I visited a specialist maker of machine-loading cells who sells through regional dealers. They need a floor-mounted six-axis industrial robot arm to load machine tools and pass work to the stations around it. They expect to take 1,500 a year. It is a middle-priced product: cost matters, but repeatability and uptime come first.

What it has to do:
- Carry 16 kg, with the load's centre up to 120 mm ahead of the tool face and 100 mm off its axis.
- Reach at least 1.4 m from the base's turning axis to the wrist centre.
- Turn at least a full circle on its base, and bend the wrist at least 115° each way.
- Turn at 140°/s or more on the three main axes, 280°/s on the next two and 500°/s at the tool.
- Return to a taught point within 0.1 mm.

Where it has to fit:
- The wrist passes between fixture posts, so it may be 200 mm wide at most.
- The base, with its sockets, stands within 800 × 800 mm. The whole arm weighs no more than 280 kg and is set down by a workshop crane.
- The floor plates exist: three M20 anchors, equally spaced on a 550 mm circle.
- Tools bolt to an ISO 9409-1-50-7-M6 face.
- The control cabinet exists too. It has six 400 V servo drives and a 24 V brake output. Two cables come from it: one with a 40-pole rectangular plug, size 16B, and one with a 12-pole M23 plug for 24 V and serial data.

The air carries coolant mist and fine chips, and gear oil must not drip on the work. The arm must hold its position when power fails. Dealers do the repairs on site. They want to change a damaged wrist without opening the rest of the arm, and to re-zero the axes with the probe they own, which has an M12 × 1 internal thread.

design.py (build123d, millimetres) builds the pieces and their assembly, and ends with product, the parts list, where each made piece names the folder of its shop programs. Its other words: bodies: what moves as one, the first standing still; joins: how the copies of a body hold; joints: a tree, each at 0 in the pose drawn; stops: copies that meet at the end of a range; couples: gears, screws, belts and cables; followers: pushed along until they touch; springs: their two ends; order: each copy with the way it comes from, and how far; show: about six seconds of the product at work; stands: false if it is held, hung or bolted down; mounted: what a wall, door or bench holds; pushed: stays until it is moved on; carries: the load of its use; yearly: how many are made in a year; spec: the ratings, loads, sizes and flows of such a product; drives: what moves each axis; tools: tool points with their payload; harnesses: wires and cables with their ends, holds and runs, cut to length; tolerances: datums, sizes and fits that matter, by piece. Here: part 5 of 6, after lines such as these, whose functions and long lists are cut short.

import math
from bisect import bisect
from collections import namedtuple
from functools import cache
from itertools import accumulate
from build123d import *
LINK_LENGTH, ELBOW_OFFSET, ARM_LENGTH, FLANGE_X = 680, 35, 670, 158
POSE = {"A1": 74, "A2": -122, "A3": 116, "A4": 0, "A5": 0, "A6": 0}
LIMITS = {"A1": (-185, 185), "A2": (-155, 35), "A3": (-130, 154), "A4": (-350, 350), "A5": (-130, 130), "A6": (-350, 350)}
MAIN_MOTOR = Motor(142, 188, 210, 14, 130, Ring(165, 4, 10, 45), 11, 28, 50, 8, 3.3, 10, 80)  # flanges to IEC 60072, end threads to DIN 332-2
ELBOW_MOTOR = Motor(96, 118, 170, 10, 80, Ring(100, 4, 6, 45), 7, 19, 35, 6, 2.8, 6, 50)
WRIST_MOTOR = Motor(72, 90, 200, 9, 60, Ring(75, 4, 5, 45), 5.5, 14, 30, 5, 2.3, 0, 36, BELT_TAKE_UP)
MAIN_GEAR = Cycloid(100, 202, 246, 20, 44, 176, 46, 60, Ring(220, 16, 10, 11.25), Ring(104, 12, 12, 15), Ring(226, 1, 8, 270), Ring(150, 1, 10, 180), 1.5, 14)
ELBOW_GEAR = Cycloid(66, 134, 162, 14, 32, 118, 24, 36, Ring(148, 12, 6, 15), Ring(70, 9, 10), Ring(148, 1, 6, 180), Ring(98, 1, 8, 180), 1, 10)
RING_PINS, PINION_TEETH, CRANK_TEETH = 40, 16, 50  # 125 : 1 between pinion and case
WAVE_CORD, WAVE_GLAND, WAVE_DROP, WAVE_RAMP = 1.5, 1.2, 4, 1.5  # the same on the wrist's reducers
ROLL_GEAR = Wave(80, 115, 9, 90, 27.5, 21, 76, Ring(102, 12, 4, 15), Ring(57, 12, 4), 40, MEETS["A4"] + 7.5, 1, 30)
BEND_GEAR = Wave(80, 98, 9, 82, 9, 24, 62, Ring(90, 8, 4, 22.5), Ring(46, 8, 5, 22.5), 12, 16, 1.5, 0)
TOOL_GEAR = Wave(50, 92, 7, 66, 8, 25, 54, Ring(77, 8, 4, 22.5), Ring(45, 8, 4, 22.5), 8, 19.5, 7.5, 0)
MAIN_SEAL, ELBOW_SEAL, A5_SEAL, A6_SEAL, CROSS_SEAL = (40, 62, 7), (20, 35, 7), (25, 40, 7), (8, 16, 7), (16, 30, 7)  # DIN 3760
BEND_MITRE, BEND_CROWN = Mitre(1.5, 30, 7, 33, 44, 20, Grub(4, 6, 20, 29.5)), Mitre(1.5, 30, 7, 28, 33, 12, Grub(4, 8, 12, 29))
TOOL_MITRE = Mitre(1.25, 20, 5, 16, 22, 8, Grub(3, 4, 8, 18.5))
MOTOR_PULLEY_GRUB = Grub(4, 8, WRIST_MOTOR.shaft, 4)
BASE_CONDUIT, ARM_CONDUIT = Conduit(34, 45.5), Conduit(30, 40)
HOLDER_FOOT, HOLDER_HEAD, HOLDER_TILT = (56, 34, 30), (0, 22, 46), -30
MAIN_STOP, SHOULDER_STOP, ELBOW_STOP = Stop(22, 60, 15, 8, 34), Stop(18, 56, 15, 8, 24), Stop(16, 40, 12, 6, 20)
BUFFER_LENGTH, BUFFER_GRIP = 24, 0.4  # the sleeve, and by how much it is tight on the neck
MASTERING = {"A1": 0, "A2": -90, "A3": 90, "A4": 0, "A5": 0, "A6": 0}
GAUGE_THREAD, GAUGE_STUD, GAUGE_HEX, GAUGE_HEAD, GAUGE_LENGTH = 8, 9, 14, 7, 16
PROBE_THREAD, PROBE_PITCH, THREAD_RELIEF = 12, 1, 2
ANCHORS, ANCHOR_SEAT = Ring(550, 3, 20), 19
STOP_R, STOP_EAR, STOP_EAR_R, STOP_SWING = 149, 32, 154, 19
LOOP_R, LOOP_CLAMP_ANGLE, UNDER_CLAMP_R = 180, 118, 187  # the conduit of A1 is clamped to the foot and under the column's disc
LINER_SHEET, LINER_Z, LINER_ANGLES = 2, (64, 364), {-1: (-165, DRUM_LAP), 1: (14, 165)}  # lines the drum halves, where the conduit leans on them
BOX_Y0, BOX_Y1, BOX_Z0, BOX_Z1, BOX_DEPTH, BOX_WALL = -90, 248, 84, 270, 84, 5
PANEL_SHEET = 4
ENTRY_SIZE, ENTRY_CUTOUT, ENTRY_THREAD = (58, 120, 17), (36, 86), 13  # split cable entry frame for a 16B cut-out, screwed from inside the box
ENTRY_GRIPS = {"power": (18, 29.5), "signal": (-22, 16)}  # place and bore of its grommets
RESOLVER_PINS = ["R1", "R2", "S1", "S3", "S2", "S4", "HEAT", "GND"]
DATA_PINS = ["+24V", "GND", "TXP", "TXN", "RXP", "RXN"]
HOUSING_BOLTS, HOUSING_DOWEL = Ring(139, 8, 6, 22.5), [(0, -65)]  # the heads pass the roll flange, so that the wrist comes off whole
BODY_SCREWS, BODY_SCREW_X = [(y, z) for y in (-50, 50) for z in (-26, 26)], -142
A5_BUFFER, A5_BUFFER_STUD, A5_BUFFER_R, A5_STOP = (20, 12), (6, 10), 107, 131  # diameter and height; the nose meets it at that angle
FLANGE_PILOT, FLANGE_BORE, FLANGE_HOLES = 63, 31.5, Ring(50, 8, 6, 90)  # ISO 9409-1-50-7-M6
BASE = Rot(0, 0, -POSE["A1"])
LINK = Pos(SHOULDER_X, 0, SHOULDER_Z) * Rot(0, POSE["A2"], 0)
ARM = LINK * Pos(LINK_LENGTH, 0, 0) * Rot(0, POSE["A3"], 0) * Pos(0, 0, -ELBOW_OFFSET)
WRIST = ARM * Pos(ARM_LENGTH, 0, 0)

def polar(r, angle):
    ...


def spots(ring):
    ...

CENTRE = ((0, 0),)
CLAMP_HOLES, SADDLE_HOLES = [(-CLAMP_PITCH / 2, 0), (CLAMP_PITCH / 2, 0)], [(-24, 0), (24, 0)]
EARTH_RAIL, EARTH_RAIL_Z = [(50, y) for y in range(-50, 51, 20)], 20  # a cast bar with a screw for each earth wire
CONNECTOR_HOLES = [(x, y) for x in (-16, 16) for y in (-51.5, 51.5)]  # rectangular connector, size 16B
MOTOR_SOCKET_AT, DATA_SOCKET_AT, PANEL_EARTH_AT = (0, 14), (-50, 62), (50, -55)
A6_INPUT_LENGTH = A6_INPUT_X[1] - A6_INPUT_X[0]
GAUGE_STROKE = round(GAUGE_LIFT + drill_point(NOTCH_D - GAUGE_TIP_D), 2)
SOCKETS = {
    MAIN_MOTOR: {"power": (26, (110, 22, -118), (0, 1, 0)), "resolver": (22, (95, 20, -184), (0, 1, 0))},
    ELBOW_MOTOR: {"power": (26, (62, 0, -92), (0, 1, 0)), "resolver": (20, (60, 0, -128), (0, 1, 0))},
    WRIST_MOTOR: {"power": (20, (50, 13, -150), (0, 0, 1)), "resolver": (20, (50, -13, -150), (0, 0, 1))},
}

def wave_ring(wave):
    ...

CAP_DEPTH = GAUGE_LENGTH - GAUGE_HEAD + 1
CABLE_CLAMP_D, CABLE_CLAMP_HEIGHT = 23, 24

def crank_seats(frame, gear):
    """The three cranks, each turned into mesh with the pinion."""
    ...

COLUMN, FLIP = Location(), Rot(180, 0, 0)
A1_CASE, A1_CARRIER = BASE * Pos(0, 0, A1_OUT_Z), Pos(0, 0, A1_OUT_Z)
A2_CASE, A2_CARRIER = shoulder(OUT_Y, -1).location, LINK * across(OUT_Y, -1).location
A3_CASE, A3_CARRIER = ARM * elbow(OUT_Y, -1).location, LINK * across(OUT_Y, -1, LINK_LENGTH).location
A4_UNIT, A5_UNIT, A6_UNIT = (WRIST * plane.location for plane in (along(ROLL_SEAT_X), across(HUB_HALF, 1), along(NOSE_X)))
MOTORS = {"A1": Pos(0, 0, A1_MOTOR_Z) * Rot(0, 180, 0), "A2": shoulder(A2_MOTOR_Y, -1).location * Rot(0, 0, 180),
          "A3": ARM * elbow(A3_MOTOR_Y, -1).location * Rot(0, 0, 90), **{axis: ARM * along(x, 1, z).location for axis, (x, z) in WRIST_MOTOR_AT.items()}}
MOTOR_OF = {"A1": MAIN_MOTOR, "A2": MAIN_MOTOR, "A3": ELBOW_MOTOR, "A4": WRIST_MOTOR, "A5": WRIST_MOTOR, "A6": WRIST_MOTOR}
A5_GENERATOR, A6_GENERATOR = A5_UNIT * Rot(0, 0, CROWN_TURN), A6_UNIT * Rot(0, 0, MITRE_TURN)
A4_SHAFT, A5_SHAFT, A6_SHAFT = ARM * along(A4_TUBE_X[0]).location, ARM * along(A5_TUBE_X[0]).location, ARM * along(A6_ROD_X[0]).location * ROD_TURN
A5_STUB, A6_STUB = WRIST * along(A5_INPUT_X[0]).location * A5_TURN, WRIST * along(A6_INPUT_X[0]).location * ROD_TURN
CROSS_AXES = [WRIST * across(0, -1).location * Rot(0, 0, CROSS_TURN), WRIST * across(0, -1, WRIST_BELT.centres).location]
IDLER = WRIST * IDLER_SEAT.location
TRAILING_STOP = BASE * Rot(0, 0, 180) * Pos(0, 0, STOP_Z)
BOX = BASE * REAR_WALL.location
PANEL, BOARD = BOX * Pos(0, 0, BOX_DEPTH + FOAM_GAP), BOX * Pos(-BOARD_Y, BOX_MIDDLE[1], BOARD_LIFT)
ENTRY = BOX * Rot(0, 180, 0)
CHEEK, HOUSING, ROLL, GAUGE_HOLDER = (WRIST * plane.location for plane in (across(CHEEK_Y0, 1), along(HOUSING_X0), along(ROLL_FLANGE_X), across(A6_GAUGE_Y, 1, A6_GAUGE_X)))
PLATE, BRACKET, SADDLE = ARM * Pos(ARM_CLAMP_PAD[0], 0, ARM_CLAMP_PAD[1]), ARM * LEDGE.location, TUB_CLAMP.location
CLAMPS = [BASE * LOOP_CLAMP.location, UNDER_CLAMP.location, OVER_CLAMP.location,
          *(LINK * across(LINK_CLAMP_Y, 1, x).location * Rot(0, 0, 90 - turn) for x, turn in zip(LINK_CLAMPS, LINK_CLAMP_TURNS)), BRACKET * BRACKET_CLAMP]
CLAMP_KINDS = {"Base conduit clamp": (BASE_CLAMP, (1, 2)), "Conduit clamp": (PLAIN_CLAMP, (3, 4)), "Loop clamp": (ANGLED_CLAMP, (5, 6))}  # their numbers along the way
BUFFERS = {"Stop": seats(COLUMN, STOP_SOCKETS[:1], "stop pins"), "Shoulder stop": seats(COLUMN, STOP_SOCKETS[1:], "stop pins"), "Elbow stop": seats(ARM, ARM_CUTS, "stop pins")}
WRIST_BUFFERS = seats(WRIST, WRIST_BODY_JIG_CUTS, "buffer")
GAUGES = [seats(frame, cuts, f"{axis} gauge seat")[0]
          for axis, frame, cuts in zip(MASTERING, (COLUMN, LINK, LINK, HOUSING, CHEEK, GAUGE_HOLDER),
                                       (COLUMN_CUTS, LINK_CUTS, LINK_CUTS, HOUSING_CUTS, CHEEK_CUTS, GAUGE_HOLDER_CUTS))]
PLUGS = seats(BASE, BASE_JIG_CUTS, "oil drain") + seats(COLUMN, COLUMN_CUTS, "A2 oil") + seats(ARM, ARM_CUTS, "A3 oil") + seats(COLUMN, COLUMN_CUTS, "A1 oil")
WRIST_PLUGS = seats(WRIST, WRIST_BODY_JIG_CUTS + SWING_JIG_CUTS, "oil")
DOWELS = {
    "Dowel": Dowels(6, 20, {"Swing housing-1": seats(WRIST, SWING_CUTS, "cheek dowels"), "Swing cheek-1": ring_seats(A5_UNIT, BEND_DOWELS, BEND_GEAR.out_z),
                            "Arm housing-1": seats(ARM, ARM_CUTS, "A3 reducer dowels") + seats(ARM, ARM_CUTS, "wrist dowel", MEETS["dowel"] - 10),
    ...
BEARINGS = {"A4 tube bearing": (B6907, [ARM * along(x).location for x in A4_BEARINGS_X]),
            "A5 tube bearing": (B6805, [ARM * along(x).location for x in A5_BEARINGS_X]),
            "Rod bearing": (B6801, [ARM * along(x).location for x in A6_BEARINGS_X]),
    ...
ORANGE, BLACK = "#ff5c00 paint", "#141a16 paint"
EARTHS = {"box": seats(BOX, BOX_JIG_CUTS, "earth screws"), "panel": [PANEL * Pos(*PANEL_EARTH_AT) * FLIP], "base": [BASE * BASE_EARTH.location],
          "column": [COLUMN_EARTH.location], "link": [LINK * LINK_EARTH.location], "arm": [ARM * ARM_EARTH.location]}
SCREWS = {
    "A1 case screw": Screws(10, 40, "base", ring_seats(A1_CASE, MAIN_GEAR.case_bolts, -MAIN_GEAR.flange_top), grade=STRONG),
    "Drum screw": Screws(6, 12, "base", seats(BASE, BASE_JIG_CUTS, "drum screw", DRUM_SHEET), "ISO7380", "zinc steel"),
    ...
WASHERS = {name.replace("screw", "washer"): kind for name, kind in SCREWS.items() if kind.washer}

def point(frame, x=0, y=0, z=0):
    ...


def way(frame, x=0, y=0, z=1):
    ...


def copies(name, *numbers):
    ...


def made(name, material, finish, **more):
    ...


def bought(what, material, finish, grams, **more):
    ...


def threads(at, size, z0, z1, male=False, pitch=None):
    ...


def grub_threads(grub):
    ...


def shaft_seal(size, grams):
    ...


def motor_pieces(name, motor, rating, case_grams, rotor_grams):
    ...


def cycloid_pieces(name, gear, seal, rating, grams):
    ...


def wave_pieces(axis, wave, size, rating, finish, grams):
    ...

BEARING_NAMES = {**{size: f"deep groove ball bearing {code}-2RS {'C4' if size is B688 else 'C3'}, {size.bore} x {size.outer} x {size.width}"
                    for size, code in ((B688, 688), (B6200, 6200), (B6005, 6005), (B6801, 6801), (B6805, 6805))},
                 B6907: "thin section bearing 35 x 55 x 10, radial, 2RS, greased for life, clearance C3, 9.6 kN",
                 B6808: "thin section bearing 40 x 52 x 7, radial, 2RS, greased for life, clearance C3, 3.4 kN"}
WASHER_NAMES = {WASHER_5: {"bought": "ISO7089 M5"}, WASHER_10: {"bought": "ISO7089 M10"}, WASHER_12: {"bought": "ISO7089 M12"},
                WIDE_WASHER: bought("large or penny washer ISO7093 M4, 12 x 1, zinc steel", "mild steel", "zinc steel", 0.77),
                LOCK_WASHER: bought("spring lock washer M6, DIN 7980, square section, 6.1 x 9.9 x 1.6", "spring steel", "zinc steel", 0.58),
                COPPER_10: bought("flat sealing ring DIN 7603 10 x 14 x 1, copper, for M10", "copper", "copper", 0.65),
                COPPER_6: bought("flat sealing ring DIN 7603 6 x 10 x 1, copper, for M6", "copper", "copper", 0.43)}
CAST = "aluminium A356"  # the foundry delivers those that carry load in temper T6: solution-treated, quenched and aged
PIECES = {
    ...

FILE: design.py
    **made("Wrist cover gasket", "rubber NBR", "black rubber"),
    **made("Junction box", CAST, BLACK),
    **made("Connector panel", "aluminium 5052-H32", BLACK),
    **made("Resolver board", "FR4", "green"),
    **made("Rotating column", CAST, ORANGE),
    **made("Link arm", CAST, ORANGE),
    **made("Arm housing", CAST, ORANGE),
    **made("Main pinion", "case-hardening steel 16MnCr5", "ground steel"),
    **made("Elbow pinion", "case-hardening steel 16MnCr5", "ground steel"),
    **made("A4 pulley", "free-cutting steel 11SMnPb30", "blackened steel"),
    **made("A5 pulley", "aluminium 7075-T6", "aluminium"),
    **made("Coupling", "steel C45", "blackened steel"),
    **made("A4 tube", "steel C45", "blackened steel"),
    **made("A5 tube", "steel C45", "blackened steel"),
    **made("A6 rod", "steel C45", "blackened steel"),
    **made("A4 sleeve", "steel C45", "blackened steel"),
    **made("A5 sleeve", "steel C45", "blackened steel"),
    **made("A6 sleeve", "steel C45", "blackened steel"),
    **made("A5 input shaft", "steel C45", "blackened steel"),
    **made("A6 input shaft", "steel C45", "blackened steel"),
    **made("Bearing shield", "aluminium 6061-T6", "aluminium"),
    **made("Wrist housing", CAST, ORANGE),
    **made("Roll flange", "aluminium 6061-T6", ORANGE),
    **made("Wrist body", CAST, ORANGE),
    **made("Swing housing", CAST, ORANGE),
    **made("Swing cheek", CAST, ORANGE),
    **made("Wrist cover", CAST, ORANGE),
    **made("Cross shaft", "steel C45", "blackened steel"),
    **made("Idler eccentric", "free-cutting steel 11SMnPb30", "blackened steel"),
    **made("Nose ring", "aluminium 6061-T6", ORANGE),
    **made("Gauge holder", "aluminium 6061-T6", ORANGE),
    **made("Tool flange", "steel C45", "blackened steel"),
    **made("Gauge cartridge", "free-cutting steel 11SMnPb30", "blackened steel",
           threads=threads(CENTRE, GAUGE_THREAD, GAUGE_STUD - THREAD_RELIEF, 0, True)
           + threads(CENTRE, PROBE_THREAD, GAUGE_STUD + GAUGE_HEAD + THREAD_RELIEF, GAUGE_STUD + GAUGE_LENGTH, True, PROBE_PITCH)),
    **made("Gauge pin", "stainless steel 303", "bright steel"),
    **made("Gauge spring", "stainless steel 304", "bright steel"),
    **made("Notch pin", "stainless steel 303", "bright steel"),
    **made("Clamp plate", "mild steel S235", ORANGE),
    **made("Loop bracket", "mild steel S235", ORANGE),
    **motor_pieces("Main", MAIN_MOTOR, "2.8 kW 10 N m", 11000, 4000),
    **motor_pieces("Elbow", ELBOW_MOTOR, "1.5 kW 4 N m", 4300, 1300),
    **motor_pieces("Wrist", WRIST_MOTOR, "0.6 kW 1.3 N m", 2900, 800),
    **cycloid_pieces("Main", MAIN_GEAR, MAIN_SEAL, 1600, (8000, 12200, 600, 27)),
    **cycloid_pieces("Elbow", ELBOW_GEAR, ELBOW_SEAL, 412, (2200, 3700, 170, 9)),
    **wave_pieces("A4", ROLL_GEAR, "hollow unit 25, input hub splined 48 x 1,", 63, "grey steel", (1200, 480, 420)),
    **wave_pieces("A5", BEND_GEAR, "oil-tight flat unit 25", 63, "grey steel", (750, 400, 160)),
    **wave_pieces("A6", TOOL_GEAR, "oil-tight flat unit 20", 25, ORANGE, (500, 300, 110)),
    "A5 mitre pinion": bought("mitre gear, module 1.5, 30 teeth, hardened, long hub, bore 20, keyway 6", "hardened steel", "grey steel", 135, threads=grub_threads(BEND_MITRE.grub)),
    "A5 mitre wheel": bought("mitre gear, module 1.5, 30 teeth, hardened, bore 12, keyway 4", "hardened steel", "grey steel", 95, threads=grub_threads(BEND_CROWN.grub)),
    "A6 mitre gear": bought("mitre gear, module 1.25, 20 teeth, hardened, bore 8, keyway", "hardened steel", "grey steel", 20, threads=grub_threads(TOOL_MITRE.grub)),
    "Motor pulley": bought("timing pulley HTD 5M, 32 teeth, 9 mm belt, one flange, bore 14, keyway", "aluminium 6061", "aluminium", 70, threads=grub_threads(MOTOR_PULLEY_GRUB)),
    "Wrist pulley": bought("timing pulley 3GT, 3 mm pitch, 32 teeth, 9 mm belt, two flanges, bore 8, keyway", "aluminium 6061", "aluminium", 25),
    "Plain wrist pulley": bought("timing pulley 3GT, 3 mm pitch, 32 teeth, 9 mm belt, no flanges, bore 8, keyway", "aluminium 6061", "aluminium", 23),
    "Arm belt": bought("timing belt round-tooth 5 mm, 9 wide, endless, 350 long, 70 teeth", "rubber", "black rubber", 10.7, flexible=True),
    "Wrist belt": bought("timing belt 3GT, high-torque tooth 3 mm, 9 wide, endless, 255 long, 85 teeth, working pull 180 N", "rubber", "black rubber", 5.5, flexible=True),
    **{f"{name} {ring} ring": {"bought": BEARING_NAMES[bearing], "material": "bearing steel", "finish": "ground steel"}
       for name, (bearing, _) in BEARINGS.items() for ring in ("inner", "outer")},
    "Cross circlip": bought("bore circlip DIN 472 30 x 1.2, groove 31.4 x 1.3", "spring steel", "blackened spring steel", 2, flexible=True),
    "Tube circlip": bought("bore circlip DIN 472 47 x 1.75, groove 49.5 x 1.85", "spring steel", "blackened spring steel", 6.5, flexible=True),
    "Shield circlip": bought("bore circlip DIN 472 55 x 2, groove 58 x 2.15", "spring steel", "blackened spring steel", 9.5, flexible=True),
    "Pulley circlip": bought("bore circlip DIN 472 37 x 1.5, groove 39 x 1.6", "spring steel", "blackened spring steel", 3.7, flexible=True),
    "Gauge clip": {"bought": "DIN6799 2.3", "flexible": True},
    "Gauge cap": bought("threaded protective cap M12x1", "HDPE", "black plastic", 0.9, threads=threads(CENTRE, PROBE_THREAD, 0, CAP_DEPTH, pitch=PROBE_PITCH)),
    "A5 shaft seal": shaft_seal(A5_SEAL, 11),
    "A6 shaft seal": shaft_seal(A6_SEAL, 2),
    "Cross shaft seal": shaft_seal(CROSS_SEAL, 7),
    **{f"{axis} O-ring": {"bought": f"ORING {wave_ring(wave)}x{WAVE_CORD}", "material": "rubber NBR"} for axis, wave in (("A5", BEND_GEAR), ("A6", TOOL_GEAR))},
    "Wheel shim": bought("shim ring 12 x 18 x 0.5, steel, DIN 988", "steel", "bright steel", 0.55),
    "Rod circlip": bought("shaft circlip DIN 471 8 x 0.8, groove 7.6 x 0.9", "spring steel", "blackened spring steel", 0.24, flexible=True),
    "Rod shim": bought("shim ring 8 x 12 x 1, steel", "steel", "bright steel", 0.48),
    "Idler spacer": bought("steel spacer, bore 10, outside 16, 12 long", "steel", "zinc steel", 11.4),
    "Anchor bolt": bought("foundation bolt M20, hexagon head 30", "steel", "zinc steel", 130),
    "Anchor washer": {"bought": "ISO7089 M20", "finish": "zinc steel"},
    "Key": bought("parallel key DIN6885-3 A 6 x 4 x 14, low form, steel C45", "steel C45", "bright steel", 2.4),
    "Wheel key": bought("parallel key DIN6885 A 4 x 4 x 10, steel C45", "steel C45", "bright steel", 1.15),
    "Small key": bought("parallel key DIN6885 A 2 x 2 x 10, steel C45", "steel C45", "bright steel", 0.3),
    **{name: {"bought": f"ISO2338 {kind.d}x{kind.length}"} for name, kind in DOWELS.items()},
    "Clinch nut": {"bought": "CLINCH M6"},
    "Sunk screw": {"bought": "ISO10642 M6x12"},
    "Oil plug": bought("taper plug DIN906 M10x1, steel, hexagon socket 5", "mild steel S235", "zinc steel", 4, threads=threads(CENTRE, 10, 0, -8, True, 1)),
    "Wrist oil plug": bought("taper screw plug DIN906 M8x1, steel, hexagon socket 4", "mild steel S235", ORANGE, 2.6, threads=threads(CENTRE, 8, 0, -8, True, 1)),
    **{name: bought(f"polyurethane rubber sleeve 90 Shore A, outside {stop.sleeve}, bore {stop.neck - BUFFER_GRIP:g}, {BUFFER_LENGTH} long", "polyurethane rubber", "black plastic", grams)
       for name, stop, grams in (("Stop buffer", MAIN_STOP, 21), ("Shoulder stop buffer", SHOULDER_STOP, 8), ("Elbow stop buffer", ELBOW_STOP, 6))},
    "Wrist buffer": bought("stop buffer 20 x 12, polyurethane, stud M6 x 10", "polyurethane on steel", "black plastic", 9, threads=threads(CENTRE, A5_BUFFER_STUD[0], 0, -A5_BUFFER_STUD[1], True)),
    "Cable entry": bought("split EMC cable entry frame for a 16B cut-out, IP65, with gasket, conductive grommets and four M5 inserts", "PA6", "black plastic", 110,
                          threads=threads(CONNECTOR_HOLES, 5, 0, ENTRY_THREAD)),
    **{name: bought(f"hinged conduit clamp for {kind.conduit.d} mm corrugated conduit, " + f"on a {kind.tilt} degree foot, " * bool(kind.tilt) + "two M6 inserts", "PA6", "black plastic", 60,
                    threads=threads(CLAMP_HOLES, 6, 0, 11)) for name, (kind, _) in CLAMP_KINDS.items()},
    "Conduit holder": bought(f"hinged sliding holder with trumpet mouths for {ARM_CONDUIT.d} mm corrugated conduit, on a {-HOLDER_TILT} degree foot, two M6 inserts", "PA6", "black plastic", 95,
                             threads=threads(CLAMP_HOLES, 6, 0, 11)),
    **{f"{half} drum liner": bought(f"self-adhesive PE-UHMW glide strip, {LINER_SHEET} thick, {LINER_Z[1] - LINER_Z[0]} wide, off the roll", "UHMW polyethylene", "black plastic", grams)
       for half, grams in (("Inner", 357), ("Outer", 324))},
    "Cable clamp": bought("hinged cable clamp 22 to 25 mm", "PA6", "black plastic", 18),
    "Motor socket": bought("heavy-duty bulkhead connector 16B, 40 poles, 500 V 16 A", "aluminium", "grey paint", 160),
    "Motor insert": bought("heavy-duty bulkhead connector 16B, 40 poles, 500 V 16 A", "PC", "grey plastic", 70),
    "Data socket": bought("M23 flange socket, 12 poles", "brass", "nickel", 60),
    **{name: {"bought": f"{kind.standard} M{kind.size}x{kind.length}{kind.grade}", "finish": kind.finish} for name, kind in SCREWS.items()},
    **{name: {"finish": kind.finish, **WASHER_NAMES[kind.washer]} for name, kind in WASHERS.items()},
}

# Main axes: pieces' name, copy number, reducer, carrier's frame and body, motor's body, turns of a crank for one of the joint
MainAxis = namedtuple("MainAxis", "name copy gear carrier carrier_body motor_body crank_ratio")
MAIN_AXES = {"A1": MainAxis("Main", 1, MAIN_GEAR, A1_CARRIER, "column", "column", -RING_PINS),
             "A2": MainAxis("Main", 2, MAIN_GEAR, A2_CARRIER, "link arm", "column", -RING_PINS),
             "A3": MainAxis("Elbow", 1, ELBOW_GEAR, A3_CARRIER, "link arm", "arm", RING_PINS)}
UP, SIDE, AHEAD = [0, 0, 1], [0, 1, 0], way(ARM, 1, 0, 0)
DOWN, NEAR, BACK = ([-v for v in axis] for axis in (UP, SIDE, AHEAD))
AXIS_OF = {"A1": UP, "A2": SIDE, "A3": SIDE, "A4": AHEAD, "A5": SIDE, "A6": AHEAD}


def part_of(axis, piece):
    return f"{MAIN_AXES[axis].name} {piece}-{MAIN_AXES[axis].copy}"


def cranks_of(axis):
    main = MAIN_AXES[axis]
    return copies(f"{main.name} reducer crank", *range(3 * main.copy - 2, 3 * main.copy + 1))


def dowels_in(host):
    return [f"{name}-{k}" for name, kind in DOWELS.items() for k, owner in enumerate((owner for owner, at in kind.hosts.items() for _ in at), 1) if owner == host]


def gauge(k):
    return [f"Gauge {piece}-{k}" for piece in ("cartridge", "spring", "cap")]


PRESSED = {
    "Inner drum cover-1": copies("Clinch nut", 1, 2),
    "Base frame-1": ["Notch pin-1"],
    "Rotating column-1": [*copies("Main shaft seal", 1, 2), "Stop pin-1", *copies("Shoulder stop pin", 1, 2), "Notch pin-2"],
    "Arm housing-1": ["Elbow shaft seal-1", "Elbow stop pin-1", "Notch pin-3"],
    "Bearing shield-1": ["A4 tube bearing outer ring-2"],
    "A4 tube-1": ["A4 pulley-1", "A4 sleeve-1", *copies("A4 tube bearing inner ring", 1, 2)],
    "A4 pulley-1": ["A5 tube bearing outer ring-1"],
    "A5 tube-1": ["A5 pulley-1", "A5 sleeve-1", *copies("A5 tube bearing inner ring", 1, 2), "Rod bearing outer ring-2"],
    "A6 rod-1": ["A6 sleeve-1", *copies("Rod bearing inner ring", 1, 2)],
    "A5 input shaft-1": ["Key-1", *copies("A5 input bearing inner ring", 1, 2), "A6 input bearing outer ring-2", "A6 shaft seal-1"],
    "A5 wave generator-1": ["Wheel key-1"],
    "A6 wave generator-1": ["Small key-6"],
    "A6 input shaft-1": ["Small key-1", *copies("A6 input bearing inner ring", 1, 2)],
    **{f"Cross shaft-{k}": [*copies("Small key", 2 * k, 2 * k + 1), *copies("Cross bearing inner ring", 2 * k - 1, 2 * k)] for k in (1, 2)},
    "Wrist body-1": [*copies("A5 input bearing outer ring", 1, 2), "A5 shaft seal-1", "Support bearing inner ring-1", *copies("Cross bearing outer ring", 1, 2), "Cross shaft seal-1"],
    "Swing housing-1": ["Support bearing outer ring-1", *copies("Cross bearing outer ring", 3, 4), "Cross shaft seal-2"],
}
for dowel_host in dict.fromkeys(host for kind in DOWELS.values() for host in kind.hosts):
    PRESSED[dowel_host] = PRESSED.get(dowel_host, []) + dowels_in(dowel_host)


def with_pressed(*hosts):
    return [copy for host in hosts for copy in (host, *PRESSED[host])]


JOINS = [
    *[[guest, host, "press"] for host, guests in PRESSED.items() for guest in guests],
    *[[f"{name} buffer-{k}", f"{name} pin-{k}", "press"] for name, places in BUFFERS.items() for k in range(1, len(places) + 1)],
    *[[f"{half} drum liner-1", f"{half} drum cover-1", "glue"] for half in ("Inner", "Outer")],
    # The anchor bolts are screwed into the foundation and clamp the foot through their washers
    *[[f"Anchor {piece}-{k}", under, "rests"] for k in (1, 2, 3) for piece, under in (("washer", "Base frame-1"), ("bolt", f"Anchor washer-{k}"))],
]

CROSS_PULLEYS = ["Wrist pulley-1", "Plain wrist pulley-1"]
BODIES = {
    "base": ["Base frame-1"],
    "trailing stop": ["Trailing stop-1"],
    "column": [*with_pressed("Rotating column-1", "Main reducer carrier-1"), "Main reducer case-2", "Main O-ring-2", "Main face O-ring-1", *copies("Main motor", 1, 2),
               "Stop buffer-1", *copies("Shoulder stop buffer", 1, 2), *copies("Oil plug", 2, 3, 6), "Base conduit clamp-2", "Conduit clamp-1", "Cable clamp-1", *gauge(1)],
    "link arm": ["Link arm-1", *with_pressed("Main reducer carrier-2", "Elbow reducer carrier-1"), "Main face O-ring-2", "Elbow face O-ring-1", "Conduit clamp-2", "Loop clamp-1",
                 *gauge(2), *gauge(3)],
    "arm": [*with_pressed("Arm housing-1", "Bearing shield-1"), "Elbow reducer case-1", "Elbow O-ring-1", "Elbow motor-1", *copies("Wrist motor", 1, 2, 3), *copies("Arm belt", 1, 2),
            "A4 tube bearing outer ring-1", "Shield circlip-1", "Belt cover-1", "Belt cover gasket-1", "Wrist housing-1", "A4 reducer case-1", "Elbow stop buffer-1", *gauge(4),
            "Loop clamp-2", "Loop bracket-1", "Conduit holder-1", "Clamp plate-1", *copies("Sunk screw", 1, 2), *copies("Oil plug", 4, 5)],
    "wrist": [*with_pressed("Wrist body-1", "Roll flange-1"), "A4 reducer output-1", "A5 reducer case-1", "A5 O-ring-1", "Tube circlip-1", "Cross circlip-1",
              *copies("Wrist buffer", 1, 2), *copies("Wrist oil plug", 1, 2)],
    "fork": [*with_pressed("Swing housing-1", "Swing cheek-1"), "A5 reducer output-1", *copies("Wrist cover", 1, 2), *copies("Wrist cover gasket", 1, 2),
             "Cross circlip-2", "Wrist belt-1", "A6 reducer case-1", "A6 O-ring-1", "Nose ring-1", *copies("Wrist oil plug", 3, 4),
             "Idler spacer-1", "Idler eccentric-1", "Idler bearing inner ring-1", *gauge(5), "Gauge holder-1", *gauge(6)],
    **{f"{axis} gauge": [f"Gauge pin-{k}", f"Gauge clip-{k}"] for k, axis in enumerate(MASTERING, 1)},
    "idler": ["Idler bearing outer ring-1"],
    "flange": ["Tool flange-1", "A6 reducer output-1"],
    **{f"{axis} rotor": [part_of(axis, "rotor"), part_of(axis, "pinion")] for axis in MAIN_AXES},
    **{f"{axis} crank {k}": [crank] for axis in MAIN_AXES for k, crank in enumerate(cranks_of(axis), 1)},
    "A4 rotor": ["Wrist rotor-1", "Motor pulley-1"],
    "A4 shaft": [*with_pressed("A4 tube-1"), "A4 wave generator-1", *copies("A5 tube bearing outer ring", 1, 2), "Pulley circlip-1"],
    "A5 rotor": ["Wrist rotor-2", "Motor pulley-2"],
    "A5 shaft": [*with_pressed("A5 tube-1", "A5 input shaft-1"), "Rod bearing outer ring-1", "A6 input bearing outer ring-1", "A5 mitre pinion-1"],
    "A5 input": [*with_pressed("A5 wave generator-1"), "Wheel shim-1", "A5 mitre wheel-1"],
    "A6 rotor": ["Wrist rotor-3", "Coupling-1", *with_pressed("A6 rod-1", "A6 input shaft-1"), "Rod shim-1", "A6 mitre gear-3", "Rod circlip-1"],
    **{f"A6 cross shaft {k}": [*with_pressed(f"Cross shaft-{k}"), f"A6 mitre gear-{k}", pulley] for k, pulley in enumerate(CROSS_PULLEYS, 1)},
    "A6 input": [*with_pressed("A6 wave generator-1"), "A6 mitre gear-4"],
}
for screw_name, screw_kind in (SCREWS | WASHERS).items():
    BODIES[screw_kind.body] += copies(screw_name)


def hinge(name, on, frame, axis, moves=None):
    return {"name": name, "type": "hinge", "on": on, "moves": moves or name, "at": point(frame), "axis": axis}


def robot_axis(name, on, moves, frame):
    return {**hinge(name, on, frame, AXIS_OF[name], moves), "range": [limit - POSE[name] for limit in LIMITS[name]]}


GAUGE_BODIES = ["column", "link arm", "link arm", "arm", "fork", "fork"]
JOINTS = [
    robot_axis("A1", "base", "column", A1_CARRIER),
    robot_axis("A2", "column", "link arm", LINK),
    robot_axis("A3", "link arm", "arm", LINK * Pos(LINK_LENGTH, 0, 0)),
    robot_axis("A4", "arm", "wrist", A4_UNIT),
    robot_axis("A5", "wrist", "fork", WRIST),
    robot_axis("A6", "fork", "flange", WRIST * Pos(FLANGE_X, 0, 0)),
    {**hinge("trailing stop", "base", TRAILING_STOP, UP), "range": [-STOP_SWING, STOP_SWING]},
    *[hinge(f"{axis} rotor", main.motor_body, MOTORS[axis], AXIS_OF[axis]) for axis, main in MAIN_AXES.items()],
    *[hinge(f"{axis} crank {k}", main.carrier_body, place, AXIS_OF[axis]) for axis, main in MAIN_AXES.items() for k, place in enumerate(crank_seats(main.carrier, main.gear), 1)],
    hinge("A4 rotor", "arm", MOTORS["A4"], AHEAD),
    hinge("A4 shaft", "arm", A4_SHAFT, AHEAD),
    hinge("A5 rotor", "arm", MOTORS["A5"], AHEAD),
    hinge("A5 shaft", "wrist", WRIST, AHEAD),
    hinge("A5 input", "wrist", A5_UNIT, SIDE),
    hinge("A6 rotor", "wrist", WRIST, AHEAD),  # its rear end runs in the motor, on the arm
    hinge("A6 cross shaft 1", "wrist", CROSS_AXES[0], SIDE),
    hinge("A6 cross shaft 2", "fork", CROSS_AXES[1], SIDE),
    hinge("idler", "fork", IDLER, SIDE),
    hinge("A6 input", "fork", A6_UNIT, AHEAD),
    *[{"name": f"{axis} gauge", "type": "slide", "on": on, "moves": f"{axis} gauge", "at": point(place), "axis": way(place, z=-1), "range": [0, GAUGE_STROKE],
       "after": {axis: zero - POSE[axis]}} for (axis, zero), on, place in zip(MASTERING.items(), GAUGE_BODIES, GAUGES)],
]

SPUR_RATIO = CRANK_TEETH / PINION_TEETH

# The wrist's axes are coupled: the controller turns the A5 and A6 motors once more for each turn of A4, and the A6 motor once more for each turn of A5.
COUPLES = [
    *[{"follows": f"{axis} crank {k}", "drive": axis, "ratio": main.crank_ratio, "between": [crank, part_of(axis, "reducer case")], "unit": True}
      for axis, main in MAIN_AXES.items() for k, crank in enumerate(cranks_of(axis), 1)],
    *[{"follows": f"{axis} rotor", "drive": f"{axis} crank 1", "ratio": -SPUR_RATIO - (main.motor_body != main.carrier_body) / RING_PINS,
       "between": [part_of(axis, "pinion"), cranks_of(axis)[0]]} for axis, main in MAIN_AXES.items()],
    *[{"follows": follower, "drive": axis, "ratio": -wave.ratio, "between": [f"{axis} wave generator-1", f"{axis} reducer output-1"], "unit": True}
      for axis, follower, wave in (("A4", "A4 shaft", ROLL_GEAR), ("A5", "A5 input", BEND_GEAR), ("A6", "A6 input", TOOL_GEAR))],
    {"follows": "A4 rotor", "drive": "A4 shaft", "between": ["Motor pulley-1", "A4 pulley-1"], "belt": "Arm belt-1"},
    {"follows": "A5 shaft", "drive": "A5 input", "ratio": 1, "between": ["A5 mitre pinion-1", "A5 mitre wheel-1"]},
    {"follows": "A5 rotor", "drive": "A5 shaft", "between": ["Motor pulley-2", "A5 pulley-1"], "belt": "Arm belt-2"},
    {"follows": "A6 cross shaft 2", "drive": "A6 input", "ratio": 1, "between": ["A6 mitre gear-2", "A6 mitre gear-4"]},
    {"follows": "A6 cross shaft 1", "drive": "A6 cross shaft 2", "between": CROSS_PULLEYS, "belt": "Wrist belt-1"},
    {"follows": "idler", "drive": "A6 cross shaft 2", "between": ["Idler bearing outer ring-1", CROSS_PULLEYS[1]], "belt": "Wrist belt-1",
     "crossed": True},
    {"follows": "A6 rotor", "drive": "A6 cross shaft 1", "ratio": -1, "between": ["A6 mitre gear-3", "A6 mitre gear-1"]},
]

DRIVES = [
    {"joint": "A1", "by": ["Main motor-1", "Main rotor-1"], "rated": 1060, "peak": 2400, "speed": 156, "brake": True},
    {"joint": "A2", "by": ["Main motor-2", "Main rotor-2"], "rated": 1070, "peak": 2400, "speed": 156, "brake": True},
    {"joint": "A3", "by": ["Elbow motor-1", "Elbow rotor-1"], "rated": 410, "peak": 1000, "speed": 156, "brake": True},
    {"joint": "A4", "by": ["Wrist motor-1", "Wrist rotor-1"], "rated": 63, "peak": 137, "speed": 330, "brake": True},
    {"joint": "A5", "by": ["Wrist motor-2", "Wrist rotor-2"], "rated": 63, "peak": 137, "speed": 330, "brake": True, "with": "A4"},
    {"joint": "A6", "by": ["Wrist motor-3", "Wrist rotor-3"], "rated": 25, "peak": 56, "speed": 615, "brake": True, "with": "A4"},  # and with A5
]


def put(what, source=None, travel=60):
    step = {"put": [what] if isinstance(what, str) else what}
    return {**step, "from": source, "travel": travel} if source else step


def slip(what, frame, *moves):
    """A piece that reaches its place round a corner; the moves lead outward."""
    return {"put": [what], "path": [[round(v * Vector(move).length, 4) for v in way(frame, *move)] for move in moves]}


def tuck(cover, side):
    """A drum half is laid on, and turned until its end lies inside the rear wall."""
    return {**put(cover, way(BASE, *polar(1, side * 72), 0), 330), "turn": {"at": [0, 0, 0], "axis": UP, "angle": -side * 10}}


def drive_in(name):
    """One step for each direction in which the screws of a set go in."""
    kind, steps = SCREWS[name], {}
    for copy, place in zip(copies(name), kind.at):
        steps.setdefault(tuple(way(place)), []).append(copy)
    under = [put(copies(name.replace("screw", "washer")), way(kind.at[0]), 20)] if kind.washer else []
    return under + [put(group, list(source), kind.length + (5 if kind.standard == "ISO4026" else 20)) for source, group in steps.items()]


def unit(name, steps, source, travel):
    return [{"group": name, "steps": steps}, put("@" + name, source, travel)]


def bearing(name, k=1):
    return [f"{name} inner ring-{k}", f"{name} outer ring-{k}"]


def wave_unit(axis):
    return [f"{axis} reducer case-1", f"{axis} reducer output-1", f"{axis} wave generator-1"]


def key_in(k, frame, name="Key"):
    return put(f"{name}-{k}", way(frame, 1, 0, 0), 10)


def fit_reducer(axis, source):
    steps = [put([part_of(axis, "reducer case"), part_of(axis, "reducer carrier"), *cranks_of(axis)]), put(part_of(axis, "O-ring"), [-v for v in source]),
             put(dowels_in(part_of(axis, "reducer carrier")), source)]
    return [*unit(f"{axis} reducer", steps, source, 120), *drive_in(f"{axis} case screw"), put(part_of(axis, "face O-ring"), source)]


def fit_each(name, at, *numbers):
    return [put(f"{name}-{k}", way(at[k - 1])) for k in numbers]


def fit_stops(name):
    return [step for k, place in enumerate(BUFFERS[name], 1) for step in (put(f"{name} pin-{k}", way(place), 70), put(f"{name} buffer-{k}", way(place), 35))]


def fit_gauge(k):
    place = GAUGES[k - 1]
    steps = [put(f"Gauge cartridge-{k}"), put(f"Gauge spring-{k}", way(place)), put(f"Gauge pin-{k}", way(place)), put(f"Gauge clip-{k}", way(place, -1, 0, 0), 10)]
    return [*unit(f"gauge {k}", steps, way(place), 20), put(f"Gauge cap-{k}", way(place), 15)]


def fit_main_motor(axis):
    steps = [put([part_of(axis, "motor"), part_of(axis, "rotor")]), put(part_of(axis, "pinion"), way(MOTORS[axis])), *drive_in(f"{axis} pinion screw")]
    return [*unit(f"{axis} motor", steps, way(MOTORS[axis], z=-1), 300), *drive_in(f"{axis} motor screw")]


def fit_wrist_motor(axis, k, hub):
    steps = [put([f"Wrist motor-{k}", f"Wrist rotor-{k}"]), put(hub, AHEAD), *drive_in(f"{axis} motor set screw")]
    return [*unit(f"{axis} motor", steps, BACK, 80), *drive_in(f"{axis} motor screw")]


def fit_cross_shaft(k, name):
    steps = [put(f"Cross shaft-{k}"), put(bearing("Cross bearing", 2 * k), NEAR), put(f"Cross shaft seal-{k}", SIDE), put(bearing("Cross bearing", 2 * k - 1), SIDE),
             *[key_in(2 * k + end, CROSS_AXES[k - 1], "Small key") for end in (0, 1)], put(f"A6 mitre gear-{k}", SIDE), *drive_in(f"{name} gear set screw")]
    return [*unit(f"cross shaft {k}", steps, NEAR, 90), put(f"Cross circlip-{k}", NEAR)]


BASE_ORDER = [
    put("Base frame-1"), put("Glide ring-1", UP, 400), *drive_in("Glide ring screw"), put("Base conduit clamp-1", UP, 400), *drive_in("Loop clamp screw"), put("Oil plug-1", way(PLUGS[0])),
    put([*dowels_in("Base frame-1"), "Notch pin-1"], UP), put("Trailing stop-1", UP, 100), *fit_reducer("A1", UP),
]
COLUMN_ORDER = [
    *unit("column", [put("Rotating column-1"), put("Main shaft seal-1", UP, 400), put("Main shaft seal-2", SIDE), put(copies("Oil plug", 2, 3), SIDE),
                     put("Base conduit clamp-2", DOWN), *drive_in("Under clamp screw"), put("Conduit clamp-1", UP), *drive_in("Over clamp screw"),
                     put("Cable clamp-1", SIDE), *drive_in("Tub clamp screw"), *fit_stops("Stop"), *fit_stops("Shoulder stop")], UP, 150),
    *drive_in("A1 carrier screw"), *fit_main_motor("A1"), *fit_reducer("A2", NEAR), *fit_main_motor("A2"),
    put("Notch pin-2", NEAR), put("Oil plug-6", UP, 60),
]
LINK_ORDER = [
    *unit("link arm", [put("Link arm-1"), slip("Conduit clamp-2", LINK, (-115, 0, 0), (0, -120, 0)), slip("Loop clamp-1", LINK, (118, 0, 0), (0, -120, 0)),
                       *drive_in("Link clamp screw")], NEAR, 100),
    *drive_in("A2 carrier screw"),
]
ARM_ORDER = [
    *unit("arm", [put("Arm housing-1"), put("Elbow shaft seal-1", NEAR, 80), put(["Dowel-4", "Notch pin-3"], NEAR), put("Dowel-5", AHEAD), *fit_stops("Elbow stop"),
                  *fit_reducer("A3", NEAR), put(copies("Oil plug", 4, 5), way(ARM)),
                  *unit("holder", [put("Clamp plate-1"), put("Conduit holder-1", way(ARM)), put(copies("Sunk screw", 1, 2), way(ARM, z=-1))], way(ARM), 80),
                  *drive_in("Plate screw")], SIDE, 100),
    *drive_in("A3 carrier screw"),
    *unit("shafts", [
        put("A4 tube-1"), put(bearing("A4 tube bearing"), BACK), put("A4 pulley-1", BACK), *drive_in("A4 pulley set screw"),
        *unit("bearing shield", [put("Bearing shield-1"), put(bearing("A4 tube bearing", 2), AHEAD), put("Shield circlip-1", AHEAD)], AHEAD, 60), put("A4 sleeve-1", AHEAD),
        *unit("A5 shaft", [
            put("A5 tube-1"), put(bearing("A5 tube bearing", 2), AHEAD),
            *unit("A6 shaft", [put("A6 rod-1"), put(bearing("Rod bearing", 2), AHEAD), put("A6 sleeve-1", AHEAD)], AHEAD, ARM_LENGTH),
            put(bearing("Rod bearing"), BACK), put("A5 sleeve-1", AHEAD)], AHEAD, ARM_LENGTH),
        put(bearing("A5 tube bearing"), BACK), put("Pulley circlip-1", BACK), put("A5 pulley-1", BACK), *drive_in("A5 pulley set screw")], AHEAD, ARM_LENGTH),
    *drive_in("Shield screw"), *fit_main_motor("A3"),
    {"put": copies("Arm belt", 1, 2), "in_place": "threaded"},  # through the window under the belt cover
    *fit_wrist_motor("A4", 1, "Motor pulley-1"), *fit_wrist_motor("A5", 2, "Motor pulley-2"), *fit_wrist_motor("A6", 3, "Coupling-1"),
    put("Belt cover gasket-1", SIDE), put("Belt cover-1", SIDE), *drive_in("Belt cover screw"),
    *unit("bracket", [put("Loop bracket-1"), put("Loop clamp-2", way(CLAMPS[5])), *drive_in("Bracket clamp screw")], SIDE, 60), *drive_in("Bracket screw"),
]
WRIST_STEPS = [
    put("Wrist housing-1"), put(wave_unit("A4"), AHEAD, 80), *drive_in("A4 case screw"), put("Roll flange-1", AHEAD), *drive_in("A4 output screw"), put(dowels_in("Roll flange-1"), AHEAD),
    *unit("wrist body", [
        put("Wrist body-1"), put("A5 shaft seal-1", BACK, 140),
        *unit("input shafts", [
            put("A5 input shaft-1"), put(bearing("A5 input bearing"), BACK, 180), put(bearing("A5 input bearing", 2), AHEAD), key_in(1, A5_STUB),
            *unit("A6 input shaft", [put("A6 input shaft-1"), put(bearing("A6 input bearing"), BACK)], BACK, A6_INPUT_LENGTH),
            put(bearing("A6 input bearing", 2), AHEAD), put("A6 shaft seal-1", BACK), put("Rod shim-1", AHEAD), key_in(1, A6_STUB, "Small key")], BACK, 180),
        put("Tube circlip-1", BACK, 180),
        slip("A5 mitre pinion-1", WRIST, (38, 0, 0), (0, 90, 0)), *drive_in("A5 pinion set screw"),
        slip("A6 mitre gear-3", WRIST, (16, 0, 0), (0, 90, 0)), slip("Rod circlip-1", WRIST, (4, 0, 0), (0, 90, 0)),
        *fit_cross_shaft(1, "Rear"), *fit_each("Wrist oil plug", WRIST_PLUGS, 1, 2), *fit_each("Wrist buffer", WRIST_BUFFERS, 1, 2)], AHEAD, 120),
    *[slip(screw, WRIST, (42, 0, 0), (0, math.copysign(60, y), 0)) for screw, (y, _) in zip(copies("Body screw"), BODY_SCREWS)],
    *unit("A5 reducer", [put(wave_unit("A5")), put("A5 O-ring-1", NEAR), put("Wheel shim-1", NEAR),
                         key_in(1, A5_GENERATOR, "Wheel key"), put("A5 mitre wheel-1", NEAR), *drive_in("A5 wheel set screw")], SIDE, 60), *drive_in("A5 case screw"),
    *unit("fork", [put("Swing housing-1"), put(dowels_in("Swing housing-1"), SIDE), *fit_each("Wrist oil plug", WRIST_PLUGS, 3, 4), *fit_cross_shaft(2, "Front"),
                   *unit("A6 reducer", [put(wave_unit("A6")), put("A6 O-ring-1", BACK), key_in(6, A6_GENERATOR, "Small key"), put("A6 mitre gear-4", BACK),
                                        *drive_in("A6 wheel set screw")], AHEAD, 60),
                   put("Nose ring-1", AHEAD), *drive_in("A6 case screw"), put("Tool flange-1", AHEAD), *drive_in("Flange screw")], NEAR, 160),
    put(bearing("Support bearing"), NEAR), *drive_in("Keeper screw"),
    *unit("cheek", [put("Swing cheek-1"), put(dowels_in("Swing cheek-1"), SIDE)], SIDE, 60), *drive_in("Cheek screw"), *drive_in("A5 output screw"),
    put(CROSS_PULLEYS, NEAR), *drive_in("Rear pulley screw"), *drive_in("Front pulley screw"),
    {"put": ["Wrist belt-1"], "in_place": "threaded"},  # hooked between the rear pulley's flanges and slid onto the plain one, with 6 of slack
    *unit("idler", [put("Idler eccentric-1"), put(bearing("Idler bearing"), SIDE), put("Idler spacer-1", SIDE)], NEAR, 40), *drive_in("Idler screw"),
    put("Wrist cover gasket-1", NEAR), put("Wrist cover-1", NEAR), *drive_in("Near cover screw"),
    put("Wrist cover gasket-2", SIDE), put("Wrist cover-2", SIDE), *drive_in("Far cover screw"), *fit_gauge(4), *fit_gauge(5),
    put("Gauge holder-1", SIDE), *drive_in("Gauge holder screw"), *fit_gauge(6),
]
WRIST_ORDER = [*unit("wrist", WRIST_STEPS, AHEAD, 80),
               *[slip(screw, HOUSING, (0, 0, 110), (x, y, 0)) for screw, (x, y) in zip(copies("Housing screw"), spots(HOUSING_BOLTS))]]
CLOSING_ORDER = [
    *[step for k in (1, 2, 3) for step in fit_gauge(k)],
    # The cable set is laid here, with its tail out through the rear wall's window. Its lugs are screwed down, the box goes over the tail, and the split entry is closed round it
    *[step for name in ("Base", "Column", "Link", "Arm") for step in drive_in(f"{name} earth screw")],
    put("Junction box-1", way(BOX), 60), *drive_in("Box screw"), slip("Cable entry-1", BASE, (34, 0, 0), (0, -200, 0)), *drive_in("Entry screw"), *drive_in("Box earth screw"),
    put("Resolver board-1", way(BOX), 100), *drive_in("Board screw"), put("Panel gasket-1", way(BOX)),
    *unit("panel", [put("Connector panel-1"), put(["Motor socket-1", "Motor insert-1"], way(BOX)), *drive_in("Motor socket screw"),
                    put("Data socket-1", way(BOX)), *drive_in("Data socket screw"), *drive_in("Panel earth screw")], way(BOX), 60),
    *drive_in("Panel screw"),
    {"group": "inner cover", "steps": [put("Inner drum cover-1"), put("Inner drum liner-1", way(BASE, 0, 1, 0), 230), put(copies("Clinch nut", 1, 2), way(BASE, -1, 0, 0))]},
    {"group": "outer cover", "steps": [put("Outer drum cover-1"), put("Outer drum liner-1", way(BASE, 0, -1, 0), 230)]},
    tuck("@inner cover", -1), tuck("@outer cover", 1), *drive_in("Seam screw"), *drive_in("Drum screw"),
    *[slip(f"Anchor {piece}-{k}", BASE, (0, 0, 35), (x, y, 0)) for piece in ("washer", "bolt") for k, (x, y) in enumerate(spots(ANCHORS), 1)],
]

# ---------------------------------------------------------------- wiring
# The cabinet holds the drives, the brake outputs and the stop circuit; its two cables plug into the junction box.
#   X30, motors: six servo drives, 400 V three-phase; A1 and A2 6.5 A (peak 16), A3 3.5 A (peak 9), A4 to A6 1.5 A (peak 4); one screened cable each,
#        whose earth core bonds the motor.
#   X30, earth: its leading PE contact feeds the box's earth bar, from which panel, base, column, link arm and arm each have a 4 mm2 wire and screw of their own.
#   Screens: all twelve are bared in the cable entry, whose conductive grommets bond them to the box; at the motors they lie on the plugs' shells.
#   X30, brakes: 24 V from the cabinet's brake output, 0.8 A each on A1 to A3 and 0.4 A on A4 to A6, as a pair in each motor cable.
#        The stop circuit cuts drives and brake supply, and the springs close the brakes.
#   X31, data: 24 V, 0.3 A for the resolver board, fused there at 1 A, and RS-422 both ways. The board makes 5 V (0.7 A) and 3.3 V (0.1 A).
#   J1 to J6 of the board: each motor's resolver and winding sensor, by one screened cable of four pairs.
MOTOR_CORES = [("U", "1", "black"), ("V", "2", "brown"), ("W", "6", "grey"), ("PE", "3", "green-yellow"), ("BRAKE+", "4", "red"), ("BRAKE-", "5", "blue")]
PAIR_COLOURS = ["white", "brown", "green", "yellow", "grey", "pink", "blue", "red"]
Feed = namedtuple("Feed", "plug section amps brake_amps")
FEEDS = {MAIN_MOTOR: Feed("M23", 1.5, 6.5, 0.8), ELBOW_MOTOR: Feed("M23", 0.75, 3.5, 0.8), WRIST_MOTOR: Feed("M17", 0.5, 1.5, 0.4)}


def motor_end(axis, socket):
    _, mouth, out = SOCKETS[MOTOR_OF[axis]][socket]
    copy = part_of(axis, "motor") if axis in MAIN_AXES else f"Wrist motor-{int(axis[1]) - 3}"
    return {"on": copy, "by": f"{FEEDS[MOTOR_OF[axis]].plug} 6" if socket == "power" else "M17 8", "at": point(MOTORS[axis], *mouth), "out": way(MOTORS[axis], *out),
            "keyed": f"coded insert and sleeve {axis}"}


def power_cores(k, axis):
    """Net, contact of X30, pin of the motor, colour and current."""
    feed = FEEDS[MOTOR_OF[axis]]
    amps = [feed.amps] * 3 + [0] + [feed.brake_amps] * 2
    return [[f"{axis}_{net}", str(6 * k + n), pin, colour, load] for n, ((net, pin, colour), load) in enumerate(zip(MOTOR_CORES, amps), 1)]


def service_loop(k, axis):
    """Inside the box a motor cable goes on without jacket and screen."""
    return [[net, f"bared.{contact}", f"X30.{contact}", f"{FEEDS[MOTOR_OF[axis]].section} mm2 flex 600 V {colour}", load] for net, contact, _, colour, load in power_cores(k, axis)]


def motor_cables(k, axis):
    return [{"kind": f"6x{FEEDS[MOTOR_OF[axis]].section} screened robot cable", "from": "bared", "to": f"{axis} power", "cores": power_cores(k, axis)},
            {"kind": "8x0.14 screened robot cable", "from": f"J{k + 1}", "to": f"{axis} resolver",
             "cores": [[net if net == "GND" else f"{axis}_{net}", str(n), str(n), colour, 0.05] for n, (net, colour) in enumerate(zip(RESOLVER_PINS, PAIR_COLOURS), 1)]}]


def earth_lug(name, k, out):
    seat = EARTHS[name][k - 1]
    screw = f"{name.title()} earth screw-{k}"
    return {"on": screw, "after": screw, "by": "ring M6", "at": point(seat), "out": way(seat, *out, 0.6), "row": way(seat)}


def breakout(frame, at, heading):
    return {"at": point(frame, *at), "along": way(frame, *heading)}


def round_a1(angle, z, r=LOOP_R):
    return point(COLUMN, *polar(r, angle), z)


def led(frame, *places):
    return [point(frame, *place) for place in places]


def wrapped(cover, *via):
    return {"via": list(via), "cover": cover}


EARTH_WIRE = "4 mm2 flex green-yellow"
EARTH_LEADS = {"base": (0, -1), "column": (1, 0), "link": (1, 0), "arm": (-0.5, -0.5)}  # the way each wire leaves its lug
ROLLING_COVER, CONDUIT = (f"conduit {conduit.bore}" for conduit in (BASE_CONDUIT, ARM_CONDUIT))
ROLLING_LOOP = [(9, 56, 188), (-22, 52, 184), (-53, 57, 180), (-81, 100, 189), (-93, 188, 198), (-85, 282, 194), (-61, 338, 186), (-31, 350, 191), (-1, 350, 197), (28, 348, 197), (57, 345, 195)]  # angle, z, radius
SHOULDER_LOOP = [[30, -315, 436], [98, -356, 448], [170, -367, 480], [227, -348, 532], [254, -310, 597], [250, -270, 666], [221, -240, 735]]
ELBOW_ARCH = [(37, -256, -55), (13, -252, 20), (9, -219, 91), (25, -160, 140), (55, -89, 158), (87, -17, 148), (114, 52, 121)]
ELBOW_BOW = [(132, 123, 92), (130, 198, 66), (91, 264, 49), (22, 299, 49), (-55, 294, 63)]  # round the A3 motor
SERVICE_LOOP = [(-30, 4, 52), (-75, -12, 54), (-100, 12, 48), (-80, 38, 38), (-32, 30, 28)]  # the panel is laid 150 aside with X30 wired
HARNESSES = [
    {"name": "Cable set", "after": "Gauge cap-3",
     "ends": {"X30": {"on": "Motor socket-1", "by": "heavy-duty 40", "amps": 16, "at": point(PANEL, *MOTOR_SOCKET_AT, PANEL_SHEET - 16), "out": way(BOX, z=-1), "drawn": "Motor insert-1",
                      "fitted_in_place": True},  # its crimp contacts click into the insert once the cores are through the box's floor
              "bared": {"by": "strip", **breakout(BOX, (0, ENTRY_GRIPS["power"][0], BOX_WALL), (0, 0, 1))},
              **{f"bar {k}": earth_lug("box", k, (-1, 0)) for k in range(1, len(EARTH_RAIL))},
              **{f"{name} earth": earth_lug(name, 1, out) for name, out in EARTH_LEADS.items()},
              **{f"J{k}": {"board": "Resolver board-1", "ref": f"J{k}", "keyed": f"sleeve A{k}", "after": "Board screw-1"} for k in range(1, 7)},
              **{f"{axis} {socket}": motor_end(axis, socket) for axis in POSE for socket in ("power", "resolver")}},
     "holds": {**{f"clamp {n}": {"by": f"{name}-{k}", **breakout(CLAMPS[n - 1], (0, 0, kind.height), (0, *polar(1, kind.tilt)))}
                  for name, (kind, numbers) in CLAMP_KINDS.items() for k, n in enumerate(numbers, 1)},
               "saddle": {"by": "Cable clamp-1", **breakout(SADDLE, (0, 0, CABLE_CLAMP_HEIGHT), (0, 1, 0))},
               **{f"{name} entry": {"by": "Cable entry-1", **breakout(ENTRY, (0, y, ENTRY_SIZE[2] / 2), (0, 0, 1)), "after": "Cable entry-1"} for name, (y, _) in ENTRY_GRIPS.items()},
               "slot": breakout(COLUMN, round_a1(126, 362), (*polar(1, 218), 0.5)),
               "disc": breakout(COLUMN, round_a1(156, 407, 186), (*polar(1, 252), 0.25)),
               "A2 fork": breakout(COLUMN, (45, 168, 490), (1, 0, 0)),
               "A3 fork": breakout(ARM, (-190, 196, 102), (-0.5, -1, 0)),
               "wrist fork": breakout(ARM, (-203, 125, 78), (-0.1, -1, -0.6))},
     "runs": [wrapped("ties", "X30", 260, *led(BOX, *SERVICE_LOOP), "bared", 14, "power entry", 285, "clamp 1"), ["X30", 260, "bar 1"], ["power entry", 100, "base earth"],
              *[[f"bar {k}", length, "power entry"] for k, length in enumerate((90, 80, 70, 70), 2)],
              *[[f"J{k}", length, "signal entry"] for k, length in enumerate((160, 145, 130, 115, 115, 120), 1)], wrapped("ties", "signal entry", 255, "clamp 1"),
              wrapped(ROLLING_COVER, "clamp 1", 1100, *(round_a1(*at) for at in ROLLING_LOOP), "clamp 2"), wrapped("spiral", "clamp 2", 120, "slot", 107, "disc"),
              ["slot", 240, [-134, 135, 420], [-130, 150, 480], [-117, 137, 527], "A1 power"], ["slot", 295, "A1 resolver"],
              wrapped("conduit 18", "disc", 370, [-186, 34, 430], [-174, 24, 472], [-148, 58, 492], [-112, 108, 490], [-60, 155, 488], "saddle", 35, "A2 fork"),
              ["A2 fork", 160, "A2 power"], ["A2 fork", 190, "A2 resolver"], ["A2 fork", 150, "column earth"],
              wrapped(CONDUIT, "disc", 358, round_a1(185, 428, 184), round_a1(210, 433, 172), round_a1(236, 435, 167), "clamp 3", 690, *SHOULDER_LOOP, "clamp 4"),
              wrapped(CONDUIT, "clamp 4", 335, "clamp 5", 1060, *led(ARM, *ELBOW_ARCH, *ELBOW_BOW), "clamp 6"), ["clamp 4", 150, "link earth"],
              wrapped("spiral", "clamp 6", 64, "A3 fork", 78, "wrist fork"),
              ["A3 fork", 150, "A3 power"], ["A3 fork", 150, "A3 resolver"], ["wrist fork", 150, "arm earth"],
              *[["wrist fork", length, f"{axis} {socket}"] for axis, lengths in (("A4", (215, 240)), ("A5", (120, 115)), ("A6", (145, 160)))
                for socket, length in zip(("power", "resolver"), lengths)]],
     "wires": [["PE", "X30.PE", "bar 1.1", EARTH_WIRE], *(["PE", f"bar {k}.1", f"{name} earth.1", EARTH_WIRE] for k, name in enumerate(EARTH_LEADS, 2)),
               *(wire for k, axis in enumerate(POSE) for wire in service_loop(k, axis))],
     "cables": [cable for k, axis in enumerate(POSE) for cable in motor_cables(k, axis)]},
    {"name": "Panel earth lead", "after": "Entry screw-1", "ends": {"bar": earth_lug("box", len(EARTH_RAIL), (-1, 0)), "panel": earth_lug("panel", 1, (0, -1))},
     "runs": [["bar", 260, "panel"]], "wires": [["PE", "bar.1", "panel.1", EARTH_WIRE]]},
    {"name": "Data lead", "after": "Resolver board-1",
     "ends": {"X31": {"on": "Data socket-1", "by": "solder", "at": point(PANEL, *DATA_SOCKET_AT, PANEL_SHEET - 12), "out": way(BOX, z=-1), "row": way(BOX, 0, 1, 0), "pitch": 2.5},
              "J7": {"board": "Resolver board-1", "ref": "J7"}},
     "runs": [{"via": ["X31", 205, "J7"], "cover": "twisted"}],
     "wires": [[net, f"X31.{n}", f"J7.{n}", f"AWG24 {colour}", 0.3 if n < 3 else 0.03] for n, (net, colour) in enumerate(zip(DATA_PINS, PAIR_COLOURS[::-1]), 1)]},
]


def dowelled(datums, zone, mouths):
    """Dowel holes are placed from the joint face and the pilot within this zone."""
    return {"general": "ISO 2768-mK", "datums": datums, "features": [{"at": point(mouth, z=-2), "position": zone} for mouth in mouths]}


def banded(d, band, at, **more):
    """A round seat, by a point on its axis, is held to this band of ISO 286 on its size as drawn."""
    return {"at": point(Pos(), *at), "d": d, "size": band, **more}


FLANGE_FITS = [(FLANGE_BORE, "H7", (0, 0)), (FLANGE_PILOT, "h8", (0, 0)), (FLANGE_HOLES.size, "H7", spots(FLANGE_HOLES)[0])]  # ISO 9409-1: bore, pilot and pin hole
